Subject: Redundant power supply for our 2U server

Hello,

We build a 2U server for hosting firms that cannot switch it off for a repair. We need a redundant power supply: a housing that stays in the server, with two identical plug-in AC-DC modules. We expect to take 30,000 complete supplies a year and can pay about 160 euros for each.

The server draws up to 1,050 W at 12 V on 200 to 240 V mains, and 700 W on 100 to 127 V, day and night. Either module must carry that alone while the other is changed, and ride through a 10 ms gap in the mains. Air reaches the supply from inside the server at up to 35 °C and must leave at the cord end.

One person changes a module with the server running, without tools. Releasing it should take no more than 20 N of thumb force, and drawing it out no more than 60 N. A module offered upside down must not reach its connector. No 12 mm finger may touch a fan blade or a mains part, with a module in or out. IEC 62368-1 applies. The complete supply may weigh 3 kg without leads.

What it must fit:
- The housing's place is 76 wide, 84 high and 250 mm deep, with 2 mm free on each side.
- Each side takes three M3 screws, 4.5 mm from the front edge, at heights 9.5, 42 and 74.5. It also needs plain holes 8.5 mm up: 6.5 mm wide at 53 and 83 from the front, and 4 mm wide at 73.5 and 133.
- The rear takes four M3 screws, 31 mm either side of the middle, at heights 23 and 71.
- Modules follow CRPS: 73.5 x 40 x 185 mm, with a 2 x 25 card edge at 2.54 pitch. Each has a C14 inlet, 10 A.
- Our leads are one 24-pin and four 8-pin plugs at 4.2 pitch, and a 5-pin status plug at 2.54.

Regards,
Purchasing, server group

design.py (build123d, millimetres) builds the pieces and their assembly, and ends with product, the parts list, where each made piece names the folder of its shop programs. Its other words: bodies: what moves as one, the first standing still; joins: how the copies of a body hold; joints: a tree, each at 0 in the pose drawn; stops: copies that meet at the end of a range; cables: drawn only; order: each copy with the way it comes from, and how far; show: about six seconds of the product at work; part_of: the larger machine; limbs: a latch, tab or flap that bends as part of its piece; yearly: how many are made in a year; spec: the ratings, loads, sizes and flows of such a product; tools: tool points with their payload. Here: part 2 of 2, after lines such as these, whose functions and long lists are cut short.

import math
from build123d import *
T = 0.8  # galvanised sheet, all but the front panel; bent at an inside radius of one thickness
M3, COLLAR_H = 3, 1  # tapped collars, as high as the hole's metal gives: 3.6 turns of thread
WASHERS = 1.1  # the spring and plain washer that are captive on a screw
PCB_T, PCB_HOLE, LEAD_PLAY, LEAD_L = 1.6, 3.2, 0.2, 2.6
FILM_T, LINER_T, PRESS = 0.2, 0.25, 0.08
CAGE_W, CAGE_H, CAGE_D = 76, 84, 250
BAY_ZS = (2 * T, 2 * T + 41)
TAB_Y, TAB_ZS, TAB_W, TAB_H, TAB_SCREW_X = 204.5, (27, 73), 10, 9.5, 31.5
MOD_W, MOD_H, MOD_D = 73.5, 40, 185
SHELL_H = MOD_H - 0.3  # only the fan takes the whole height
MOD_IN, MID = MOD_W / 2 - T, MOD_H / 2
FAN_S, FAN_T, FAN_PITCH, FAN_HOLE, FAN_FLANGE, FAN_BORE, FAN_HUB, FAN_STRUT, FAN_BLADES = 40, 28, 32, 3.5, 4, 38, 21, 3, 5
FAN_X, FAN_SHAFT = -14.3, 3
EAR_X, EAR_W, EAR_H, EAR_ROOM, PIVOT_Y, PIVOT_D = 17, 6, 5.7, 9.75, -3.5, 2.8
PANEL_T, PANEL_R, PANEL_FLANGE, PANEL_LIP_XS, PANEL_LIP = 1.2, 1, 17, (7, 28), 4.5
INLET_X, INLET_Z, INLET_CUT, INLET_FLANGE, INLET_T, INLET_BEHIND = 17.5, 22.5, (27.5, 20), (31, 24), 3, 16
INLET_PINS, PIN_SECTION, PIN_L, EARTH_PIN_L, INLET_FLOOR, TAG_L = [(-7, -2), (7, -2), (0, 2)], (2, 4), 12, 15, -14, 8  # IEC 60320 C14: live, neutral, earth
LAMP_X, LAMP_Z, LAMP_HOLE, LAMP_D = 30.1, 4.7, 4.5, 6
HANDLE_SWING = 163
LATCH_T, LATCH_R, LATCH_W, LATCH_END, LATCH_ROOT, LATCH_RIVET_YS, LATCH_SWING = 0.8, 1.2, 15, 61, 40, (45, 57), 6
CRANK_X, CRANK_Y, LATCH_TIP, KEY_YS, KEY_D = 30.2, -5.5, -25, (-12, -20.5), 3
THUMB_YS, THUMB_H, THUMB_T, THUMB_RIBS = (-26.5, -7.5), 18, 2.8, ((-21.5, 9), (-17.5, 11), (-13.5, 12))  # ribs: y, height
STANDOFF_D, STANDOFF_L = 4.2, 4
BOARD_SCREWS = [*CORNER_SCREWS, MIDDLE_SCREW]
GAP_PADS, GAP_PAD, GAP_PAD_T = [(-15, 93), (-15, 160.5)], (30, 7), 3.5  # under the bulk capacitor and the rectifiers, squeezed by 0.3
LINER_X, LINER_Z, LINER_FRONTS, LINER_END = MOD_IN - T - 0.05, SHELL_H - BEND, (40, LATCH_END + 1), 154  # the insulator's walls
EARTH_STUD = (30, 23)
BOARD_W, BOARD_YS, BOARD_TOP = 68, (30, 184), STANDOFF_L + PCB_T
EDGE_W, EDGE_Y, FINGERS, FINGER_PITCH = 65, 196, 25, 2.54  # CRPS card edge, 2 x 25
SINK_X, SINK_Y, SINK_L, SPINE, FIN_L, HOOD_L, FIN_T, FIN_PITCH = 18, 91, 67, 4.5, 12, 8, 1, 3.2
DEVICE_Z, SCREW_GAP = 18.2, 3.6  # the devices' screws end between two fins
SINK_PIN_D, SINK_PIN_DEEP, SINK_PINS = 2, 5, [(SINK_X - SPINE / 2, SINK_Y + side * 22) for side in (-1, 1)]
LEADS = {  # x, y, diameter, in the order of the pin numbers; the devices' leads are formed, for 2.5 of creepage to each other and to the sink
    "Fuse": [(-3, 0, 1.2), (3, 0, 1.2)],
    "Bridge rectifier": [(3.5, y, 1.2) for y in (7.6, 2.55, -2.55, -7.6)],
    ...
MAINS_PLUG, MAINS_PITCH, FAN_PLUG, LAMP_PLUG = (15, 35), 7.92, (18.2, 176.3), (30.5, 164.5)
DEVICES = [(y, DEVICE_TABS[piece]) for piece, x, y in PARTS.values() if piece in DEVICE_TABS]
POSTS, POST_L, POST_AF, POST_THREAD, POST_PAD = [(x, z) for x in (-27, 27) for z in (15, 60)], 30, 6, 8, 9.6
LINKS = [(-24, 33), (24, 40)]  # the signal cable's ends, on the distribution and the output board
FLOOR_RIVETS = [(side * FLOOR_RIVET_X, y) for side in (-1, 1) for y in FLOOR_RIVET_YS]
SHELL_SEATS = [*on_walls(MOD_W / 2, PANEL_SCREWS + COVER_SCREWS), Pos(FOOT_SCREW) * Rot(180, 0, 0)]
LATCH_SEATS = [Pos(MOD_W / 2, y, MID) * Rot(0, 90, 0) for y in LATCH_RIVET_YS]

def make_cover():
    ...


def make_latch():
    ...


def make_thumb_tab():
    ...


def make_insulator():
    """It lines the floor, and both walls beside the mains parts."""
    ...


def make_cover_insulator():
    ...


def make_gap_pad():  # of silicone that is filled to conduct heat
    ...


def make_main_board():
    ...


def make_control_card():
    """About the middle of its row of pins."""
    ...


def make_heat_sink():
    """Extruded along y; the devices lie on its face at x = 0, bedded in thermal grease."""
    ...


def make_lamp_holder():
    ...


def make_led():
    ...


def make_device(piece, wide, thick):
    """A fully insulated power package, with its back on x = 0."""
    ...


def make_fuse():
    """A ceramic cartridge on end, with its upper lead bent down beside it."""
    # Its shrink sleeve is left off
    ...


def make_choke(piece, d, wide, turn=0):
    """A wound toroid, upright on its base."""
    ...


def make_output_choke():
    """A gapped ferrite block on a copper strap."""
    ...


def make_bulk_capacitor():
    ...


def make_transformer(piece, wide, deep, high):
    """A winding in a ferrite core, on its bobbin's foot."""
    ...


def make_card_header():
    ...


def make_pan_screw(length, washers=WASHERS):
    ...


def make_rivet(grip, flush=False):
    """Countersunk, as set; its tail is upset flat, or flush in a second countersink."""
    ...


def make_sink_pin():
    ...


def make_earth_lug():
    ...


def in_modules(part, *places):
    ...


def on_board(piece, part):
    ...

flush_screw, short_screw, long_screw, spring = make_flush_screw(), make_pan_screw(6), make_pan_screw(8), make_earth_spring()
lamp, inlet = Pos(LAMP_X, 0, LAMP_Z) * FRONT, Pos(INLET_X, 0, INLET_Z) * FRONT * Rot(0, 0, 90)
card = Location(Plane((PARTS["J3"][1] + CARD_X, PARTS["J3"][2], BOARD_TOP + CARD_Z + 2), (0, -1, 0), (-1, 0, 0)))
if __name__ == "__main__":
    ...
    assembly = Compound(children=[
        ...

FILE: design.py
        *in_modules(make_lamp_holder(), lamp),  # LED holder
        *in_modules(make_led(), lamp * Pos(0, 0, -4.5)),  # Status LED
        *in_modules(make_latch()),  # Latch
        *in_modules(make_thumb_tab()),  # Thumb tab
        *in_modules(make_rivet(T + LATCH_T), *LATCH_SEATS),  # Latch rivet

        *in_modules(make_insulator(), Pos(0, 0, T)),  # Insulator
        *in_modules(make_gap_pad(), *[Pos(x, y, T) for x, y in GAP_PADS]),  # Gap pad
        *in_modules(make_main_board(), Pos(0, 0, STANDOFF_L)),  # Main board
        *in_modules(short_screw, *[Pos(x, y, BOARD_TOP) for x, y in BOARD_SCREWS]),  # Board screw
        *in_modules(make_earth_lug(), Pos(*EARTH_STUD, STANDOFF_L) * Rot(0, 0, 180)),  # Earth lug
        *in_modules(make_pan_screw(5), Pos(*EARTH_STUD, STANDOFF_L + 0.75)),  # Earth screw
        *in_modules(make_heat_sink(), Pos(SINK_X, SINK_Y, BOARD_TOP)),  # Heat sink
        *in_modules(make_sink_pin(), *[Pos(x, y, BOARD_TOP) for x, y in SINK_PINS]),  # Sink pin
        *on_board("Bridge rectifier", make_device("Bridge rectifier", 22, 3.5)),  # Bridge rectifier
        *on_board("Power MOSFET", make_device("Power MOSFET", 10.2, 4.7)),  # Power MOSFET
        *on_board("Boost diode", make_device("Boost diode", 10.2, 4.7)),  # Boost diode
        *in_modules(long_screw, *[Pos(SINK_X + tab, y, BOARD_TOP + DEVICE_Z) * Rot(0, 90, 0) for y, tab in DEVICES]),  # Device screw
        *on_board("Fuse", make_fuse()),  # Fuse
        *on_board("Filter choke", make_choke("Filter choke", 22, 15, 90)),  # Filter choke
        *on_board("Boost choke", make_choke("Boost choke", 30, 16)),  # Boost choke
        *on_board("Bulk capacitor", make_bulk_capacitor()),  # Bulk capacitor
        *on_board("Transformer", make_transformer("Transformer", 35, 28, 25)),  # Transformer
        *on_board("Output choke", make_output_choke()),  # Output choke
        *on_board("Standby transformer", make_transformer("Standby transformer", 16, 16, 14)),  # Standby transformer
        *on_board("Card header", make_card_header()),  # Card header
        *in_modules(make_control_card(), card),  # Control card
        *in_modules(make_cover()),  # Cover
        *in_modules(make_cover_insulator(), Pos(0, (BOARD_YS[0] + LINER_END) / 2, SHELL_H - T - LINER_T)),  # Cover insulator
        *in_modules(flush_screw, *SHELL_SEATS),  # Shell screw
    ])


def made(folder, material, finish, **more):
    return {"folder": folder, "material": material, "finish": finish, **more}


def bought(name, material, finish, grams, **more):
    return {"bought": name, "material": material, "finish": finish, "grams": grams, **more}


def thread(male, z0, z1):
    return {"male": male, "d": M3, "pitch": 0.5, "from": [0, 0, z0], "to": [0, 0, z1]}


def sems(length):
    return bought(f"pan head screw M3 x {length} with captive spring and plain washers, cross recess", "steel", "nickel", 0.9, threads=[thread(True, 0, WASHERS - length)])


STEEL, STAINLESS, LINER, ZINC, BLUE = "galvanised steel DX51D", "stainless steel 420", "PC V0", "zinc steel", "#23225a plastic"
FAN = "fan 40 x 40 x 28, 12 V 28 W, 35 CFM, 1100 Pa, PWM"
INLET = "IEC appliance inlet C14, 10 A, snap-in, 1.2 mm panel"
FLUSH_SCREW = bought("countersunk chassis screw M3 x 4, 120 degree head, cross recess, locking patch", "steel", "nickel", 0.2, threads=[thread(True, -0.7, -4)])
CAGE_PIECES = {
    "Sleeve": made("sleeve", STEEL, ZINC), "Floor": made("floor", STEEL, ZINC), "Rear cover": made("rear_cover", STEEL, ZINC),
    "Rating label": made("rating_label", "PET", "white plastic"), "Barcode label": made("barcode_label", "PET", "white plastic"),
    "Distribution board": made("distribution_board", "FR4", "green"), "Output board": made("output_board", "FR4", "green"),
    "Floor rivet": bought("countersunk rivet 2 x 2, set flush at both ends", "steel", ZINC, 0.06), "Cage screw": FLUSH_SCREW,
    "Card-edge socket": bought("card-edge power socket 2 x 25, 2.54 pitch, 12.5 A a contact", "PBT-GF30 V0", "black plastic", 16),
    "Tab screw": sems(6), "Post screw": sems(8),
    "Current post": bought("current post, hexagon 6 x 30, tapped M3 at both ends", "copper, tinned", "tin", 7.4,
                           threads=[thread(False, 0, POST_THREAD), thread(False, POST_L, POST_L - POST_THREAD)]),
}
MODULE_PIECES = {  # each with its copies in one module
    "Base": (1, made("base", STEEL, ZINC)), "Cover": (1, made("cover", STEEL, ZINC)), "Front panel": (1, made("front_panel", STEEL, ZINC)),
    "Handle": (1, made("handle", STAINLESS, "stainless steel")), "Grip": (1, made("grip", "PC-ABS V0", BLUE)),
    "Latch": (1, made("latch", STAINLESS, "stainless steel", flexible=True)), "Thumb tab": (1, made("thumb_tab", "PC-ABS V0", BLUE)),
    "Earth spring": (2, made("earth_spring", "stainless spring steel 301", "stainless steel", flexible=True)),  # drawn free: the cage presses each nose in by 0.55
    "Insulator": (1, made("insulator", LINER, "white plastic")), "Cover insulator": (1, made("cover_insulator", LINER, "white plastic")),
    "Fan shield": (1, made("fan_shield", LINER, "black plastic")), "Gap pad": (2, made("gap_pad", "silicone", "grey rubber")), "Hub disc": (1, made("hub_disc", "PET", "#1a1a3c plastic")),
    "Main board": (1, made("main_board", "FR4", "green")), "Control card": (1, made("control_card", "FR4", "green")),
    "Heat sink": (1, made("heat_sink", "aluminium 6063-T6", "aluminium")),
    "Fan frame": (1, bought(FAN, "PBT-GF30 V0", "black plastic", 28)), "Fan rotor": (1, bought(FAN, "PBT-GF30 V0", "black plastic", 21)),
    "Inlet": (1, bought(INLET, "PA6 V0", "black plastic", 7)),
    "Inlet pin": (2, bought(INLET, "brass", "nickel", 1.2)), "Earth pin": (1, bought(INLET, "brass", "nickel", 1.4)),
    "LED holder": (1, bought("snap-in holder for a 3 mm LED", "PA6 V0", "black plastic", 0.1)), "Status LED": (1, {"bought": "LED 3", "finish": "#3c4a3c plastic"}),
    "Bridge rectifier": (1, bought("bridge rectifier 800 V 25 A, GBU, 9 W loss", "epoxy", "black plastic", 4)),
    "Power MOSFET": (3, bought("MOSFET 600 V 70 milliohm, TO-220 FullPAK, 5 W loss", "epoxy", "black plastic", 2)),
    "Boost diode": (1, bought("SiC diode 650 V 10 A, TO-220 FullPAK, 5 W loss", "epoxy", "black plastic", 2)),
    "Fuse": (1, bought("fuse T12.5 A 250 V, ceramic 5 x 20 with leads, breaks 1500 A", "ceramic", "white plastic", 1.5)),
    "Filter choke": (1, bought("common-mode choke 2 x 5 mH 10 A", "ferrite and copper", "copper", 22)),
    "Boost choke": (1, bought("PFC choke 270 uH 12 A, 27 mm powder toroid, 7 W loss", "iron powder and copper", "copper", 62)),
    "Bulk capacitor": (1, bought("electrolytic capacitor 680 uF 450 V, 30 x 55, 105 C", "aluminium", "#3a2a20 plastic", 59)),
    "Transformer": (1, bought("LLC transformer 35/23, 16:1:1, 9 uH leakage, gapped to 70 uH, 12 V 100 A, 12 W loss", "ferrite and copper", "#c9a227 plastic", 105)),
    "Output choke": (1, bought("output choke 100 nH 110 A, 1.5 W loss", "ferrite and copper", "black plastic", 10)),
    "Standby transformer": (1, bought("flyback transformer EE16, 12 V and 15 V", "ferrite and copper", "#c9a227 plastic", 7)),
    "Card header": (1, bought("right-angle pin header 1 x 17, 2 mm pitch", "brass", "black plastic", 0.8)),
    "Sink pin": (2, bought("knurled solder pin 2 x 7.6, tinned brass", "brass", "tin", 0.2)),
    "Earth lug": (1, bought("crimp ring terminal M3, red, 0.5-1.5 mm2", "copper, tinned", "tin", 0.5)),

    "Standoff": (len(BOARD_SCREWS) + 1, bought("self-clinching standoff M3 x 4 for thin sheet, through thread", "steel", ZINC, 0.3, threads=[thread(False, STANDOFF_L, 0)])),
    "Spring rivet": (2, bought("countersunk rivet 2 x 2.5", "steel", ZINC, 0.06)), "Latch rivet": (2, bought("countersunk rivet 2 x 3", "steel", ZINC, 0.07)),
    "Pivot rivet": (2, bought("shoulder rivet 2 x 2.5, shoulder 2.8 x 1.3", "steel", "nickel", 0.2)), "Shell screw": (9, FLUSH_SCREW),
    "Fan screw": (4, {"bought": "ISO7045 M3x10", "finish": "nickel"}), "Fan nut": (4, {"bought": "ISO10511 M3"}),
    "Board screw": (len(BOARD_SCREWS), sems(6)), "Earth screw": (1, sems(5)), "Device screw": (5, sems(8)),
}
X, Y, Z, LEFT, AHEAD, BELOW = [1, 0, 0], [0, 1, 0], [0, 0, 1], [-1, 0, 0], [0, -1, 0], [0, 0, -1]
MODULES = {1: "lower", 2: "upper"}
ON_SINK = ["Bridge rectifier", "Power MOSFET", "Boost diode"]
SOLDERED = [*LEADS, "Sink pin"]


def numbered(name, first, count):
    return [f"{name}-{first + k}" for k in range(count)]


def of(n, *names):
    """The copies of these pieces in module n."""
    return [copy for name in names for count in [MODULE_PIECES[name][0]] for copy in numbered(name, (n - 1) * count + 1, count)]


def put(copies, way=None, travel=15, **more):
    return {"put": copies, **({"from": way, "travel": travel} if way else {}), **more}


def module_joins(n):
    # The standoffs are clinched, and the fuse, chokes and bulk capacitor are bedded in silicone as well as soldered
    pairs = [("Standoff", "Base", "press"), ("Insulator", "Base", "glue"), ("Hub disc", "Front panel", "glue"), ("Inlet", "Front panel", "snap"),
             ("Cover insulator", "Cover", "glue"), ("Fan shield", "Fan frame", "glue"), ("Gap pad", "Base", "glue"),
             ("LED holder", "Front panel", "snap"), ("Status LED", "LED holder", "glue"), ("Grip", "Handle", "overmould"), ("Thumb tab", "Latch", "overmould"),
             ("Latch rivet", "Base", "stake"), ("Latch rivet", "Latch", "stake"), ("Spring rivet", "Base", "stake"), ("Pivot rivet", "Front panel", "stake"),
             ("Sink pin", "Heat sink", "press"), ("Card header", "Control card", "solder"), *[(name, "Main board", "solder") for name in SOLDERED]]
    return [[copy, f"{other}-{n}", how] for name, other, how in pairs for copy in of(n, name)] + [[*pair, "stake"] for pair in zip(of(n, "Spring rivet"), of(n, "Earth spring"))]


def module_steps(n):
    springs, rivets, pivots, screws, nuts = (of(n, name) for name in ("Earth spring", "Spring rivet", "Pivot rivet", "Shell screw", "Fan nut"))
    return [  # grip and thumb tab are not pushed on, but moulded round the hardened steel
        {"group": f"bail {n}", "steps": [put(of(n, "Handle")), put(of(n, "Grip"), BELOW)]},
        {"group": f"catch {n}", "steps": [put(of(n, "Latch")), put(of(n, "Thumb tab"), AHEAD, 25)]},
        {"group": f"front {n}", "steps": [
            put(of(n, "Front panel")), put(of(n, "Fan frame", "Fan rotor"), path=[[0, 1, 0], [1.5, 0, 0], [0, 30, 0]]),
            put(nuts[::2], BELOW, 8), put(nuts[1::2], Z, 8), put(of(n, "Fan screw"), AHEAD), put(of(n, "Fan shield"), path=[[0.5, 0, 0], [0, 30, 0]]),
            put([f"@bail {n}"], AHEAD), put(pivots[:1], LEFT, 4), put(pivots[1:], X, 4), put(of(n, "Hub disc"), AHEAD),
            put(of(n, "Inlet", "Inlet pin", "Earth pin"), AHEAD, 40), put(of(n, "LED holder"), AHEAD), put(of(n, "Status LED"), Y, 25)]},
        {"group": f"sink {n}", "steps": [put(of(n, "Heat sink")), put(of(n, "Sink pin"), BELOW), put(of(n, *ON_SINK), X), put(of(n, "Device screw"), X)]},
        {"group": f"card {n}", "steps": [put(of(n, "Control card")), put(of(n, "Card header"), LEFT)]},
        {"group": f"lid {n}", "steps": [put(of(n, "Cover")), put(of(n, "Cover insulator"), BELOW, 35)]},
        {"group": f"board {n}", "steps": [put(of(n, "Main board")), put([f"@sink {n}"], Z, 25), put([f"@card {n}"], Z, 35),
                                          put(of(n, "Fuse", "Filter choke", "Boost choke", "Bulk capacitor", "Transformer", "Output choke", "Standby transformer"), Z, 40)]},
        {"group": f"module {n}", "steps": [
            put(of(n, "Base")), put(of(n, "Standoff"), BELOW), put(springs[:1], X), put(springs[1:], LEFT), put(rivets[:1], LEFT), put(rivets[1:], X),
            put([f"@front {n}"], AHEAD, 40), put(screws[:2], LEFT), put(screws[4:6], X), put(screws[8:], BELOW),
            put([f"@catch {n}"], path=[[-3.1, 0, 0], [0, -70, 0]]), put(of(n, "Latch rivet"), X),
            put(of(n, "Earth lug"), path=[[0, 0, 2], [0, 15, 0], [0, 0, 40]]), put(of(n, "Earth screw"), Z, 40),
            put(of(n, "Insulator"), Z, 45), put(of(n, "Gap pad"), Z, 45), put([f"@board {n}"], Z, 45), put(of(n, "Board screw"), Z, 40),
            put([f"@lid {n}"], Z, 40), put(screws[2:4], LEFT), put(screws[6:8], X)]},
    ]


def module_joints(n, bay):
    z = BAY_ZS[n - 1] + MID
    return [{"name": f"{bay} slide", "type": "slide", "on": "cage", "moves": f"{bay} module", "at": [0, 0, z], "axis": AHEAD, "range": [0, EDGE_Y + 4],
             "comes_out": True, "after": {f"{bay} latch": LATCH_SWING}, "holds_by": [f"Latch-{n}", "Sleeve-1"]},
            {"name": f"{bay} handle", "type": "hinge", "on": f"{bay} module", "moves": f"{bay} bail", "at": [FAN_X, PIVOT_Y, z], "axis": LEFT, "range": [0, HANDLE_SWING], "holds_by": "hand"},
            {"name": f"{bay} fan", "type": "hinge", "on": f"{bay} module", "moves": f"{bay} rotor", "at": [FAN_X, PANEL_T, z], "axis": Y}]


def module_wires(n, bay):
    def wire(d, colour, *points):
        return {"d": d, "finish": f"{colour} plastic", "through": [[f"{bay} module", [x, y, z + BAY_ZS[n - 1]]] for x, y, z in points]}

    # Live and neutral are soldered to the inlet on the bench, sleeved, and plugged into the board last
    # The fan's four leads are drawn as one; they and the lamp's cross the mains side in insulating sleeves
    live, neutral, earth = [(INLET_X - y, INLET_BEHIND + TAG_L, INLET_Z + x) for x, y in INLET_PINS]
    live_end, neutral_end = [[(MAINS_PLUG[0] + side * MAINS_PITCH / 2, MAINS_PLUG[1], BOARD_TOP + z) for z in (19, 8)] for side in (-1, 1)]
    return [wire(2.4, "brown", live, (17, 27.5, 19), (13, 30, 27), *live_end), wire(2.4, "blue", neutral, (19.5, 31, 30), *neutral_end),
            wire(2.4, "#9acd32", earth, (12, 27, 20), (9, 24, 11), (11, 23, 6), (EARTH_STUD[0] - 14, EARTH_STUD[1], STANDOFF_L + 1.65)),
            wire(2.4, "black", (FAN_X + 15, PANEL_T + FAN_T, MOD_H - 5), (0, 36, 35), (-3, 55, 35), (-3, 125, 35), (6, 160, 33), (*FAN_PLUG, 24), (*FAN_PLUG, BOARD_TOP + 6)),
            *[wire(1, colour, (LAMP_X + side, 8, LAMP_Z), (28 + side, 14, 8), (29 + side, 29, 14), (28.6 + side, 38, 33), (28.6 + side, 70, 35), (28.6 + side, 145, 35),
                   *[(LAMP_PLUG[0], LAMP_PLUG[1] + side, z) for z in (22, BOARD_TOP)]) for colour, side in (("red", 1), ("black", -1))]]


def link_cable():
    """Its seven wires are drawn as one."""
    (x0, z0), (x1, z1) = LINKS
    way = [(x0, 6, z0), (x0 + 8, 15, z0), (x1 - 8, 15, z1), (x1, POST_L - 6, z1)]
    return {"d": 3.5, "finish": "grey plastic", "through": [["cage", [x, TAB_Y + PCB_T + y, z]] for x, y, z in way]}


product = {
    "name": "2U redundant server power supply", "yearly": 30000, "part_of": "2U server",
    "pieces": CAGE_PIECES | {name: entry for name, (_, entry) in MODULE_PIECES.items()},
    "bodies": {"cage": ["Sleeve-1"]} | {f"{bay} {body}": of(n, *names) for n, bay in MODULES.items() for body, names in (
        ("module", [name for name in MODULE_PIECES if name not in ("Handle", "Grip", "Fan rotor")]), ("bail", ["Handle", "Grip"]), ("rotor", ["Fan rotor"]))},
    "joins": [*[[rivet, sheet, "stake"] for rivet in numbered("Floor rivet", 1, len(FLOOR_RIVETS)) for sheet in ("Sleeve-1", "Floor-1")],
              ["Rating label-1", "Sleeve-1", "glue"], ["Barcode label-1", "Sleeve-1", "glue"],
              *[[f"Card-edge socket-{n}", "Distribution board-1", "solder"] for n in MODULES], *[join for n in MODULES for join in module_joins(n)]],
    "joints": [joint for n, bay in MODULES.items() for joint in module_joints(n, bay)],
    # The latch bends along its whole arm, not about one point
    "limbs": [{"name": f"{bay} latch", "of": f"Latch-{n}", "box": [[CRANK_X - 5, THUMB_YS[0], 0], [MOD_W, LATCH_ROOT, MOD_H]], "at": [MOD_IN - LATCH_T / 2, LATCH_ROOT, MID],
               "axis": BELOW, "range": [0, LATCH_SWING], "with": [f"Thumb tab-{n}"]} for n, bay in MODULES.items()],
    "stops": [stop for n, bay in MODULES.items() for stop in (
        {"joint": f"{bay} slide", "at": 0, "between": [f"Base-{n}", "Sleeve-1"]},
        {"joint": f"{bay} latch", "at": LATCH_SWING, "between": [f"Latch-{n}", f"Front panel-{n}"]},
        {"joint": f"{bay} handle", "at": 0, "between": [f"Grip-{n}", of(n, "Fan screw")[0]]},
        {"joint": f"{bay} handle", "at": HANDLE_SWING, "between": [f"Grip-{n}", of(n, "Fan screw")[1]]})],
    "cables": [*[wire for n, bay in MODULES.items() for wire in module_wires(n, bay)], link_cable()],
    "order": [
        *[step for n in MODULES for step in module_steps(n)],
        {"group": "backplane", "steps": [put(["Distribution board-1"]), put(numbered("Card-edge socket", 1, 2), AHEAD), put(numbered("Post screw", 1, 4), AHEAD, 20),
                                         put(numbered("Current post", 1, 4), Y), put(["Output board-1"], Y, 20), put(numbered("Post screw", 5, 4), Y, 25)]},
        put(["Sleeve-1"]), put(["Floor-1"], Y, CAGE_D + 5), put(numbered("Floor rivet", 1, len(FLOOR_RIVETS)), BELOW),
        put(["@backplane"], Y, 65), put(numbered("Tab screw", 1, 4), Y, 50),
        put(["Rear cover-1"], Y, 50), put(["Cage screw-1"], Z), put(["Cage screw-2"], LEFT), put(["Cage screw-3"], X), put(["Rating label-1", "Barcode label-1"], Z),
        *[put([f"@module {n}"], AHEAD, EDGE_Y + 4) for n in MODULES]],
    "show": [{"light": True, "seconds": 0.3}, {"move": {"lower fan": 720, "upper fan": 720}, "seconds": 1, "steady": True},
             {"move": {"upper handle": 90}, "seconds": 0.6}, {"move": {"upper latch": LATCH_SWING}, "seconds": 0.4},
             {"move": {"upper slide": 150, "lower fan": 1440}, "seconds": 1.4}, {"move": {"upper slide": 0, "lower fan": 2160}, "seconds": 1.4},
             {"move": {"upper latch": 0, "upper handle": 0}, "seconds": 0.5}, {"move": {"lower fan": 2880, "upper fan": 1440}, "seconds": 1, "steady": True}],
    # 1200 W is the output, for which it draws 1300; the size is the cage's, without the latches' teeth
    "spec": {"volts": 230, "watts": 1200, "size": [CAGE_W, None, CAGE_H],
             "mates": [["Base-1", "CRPS"], ["Sleeve-1", "CRPS bay"], ["Inlet-1", "C14"], ["Fan frame-1", "fan 40"], ["Front panel-1", "fan 40 seat"]],
             "swap": {"pull": AHEAD, "grip": "Grip-2", "release": "upper latch", "tools": False},
             "air": {"in": Y, "watts": 100, "rise": 15}, "amps": {post: 50 for post in numbered("Current post", 1, 4)},
             "loads": [{"on": "Grip-2", "newtons": 70, "way": AHEAD}]},
}
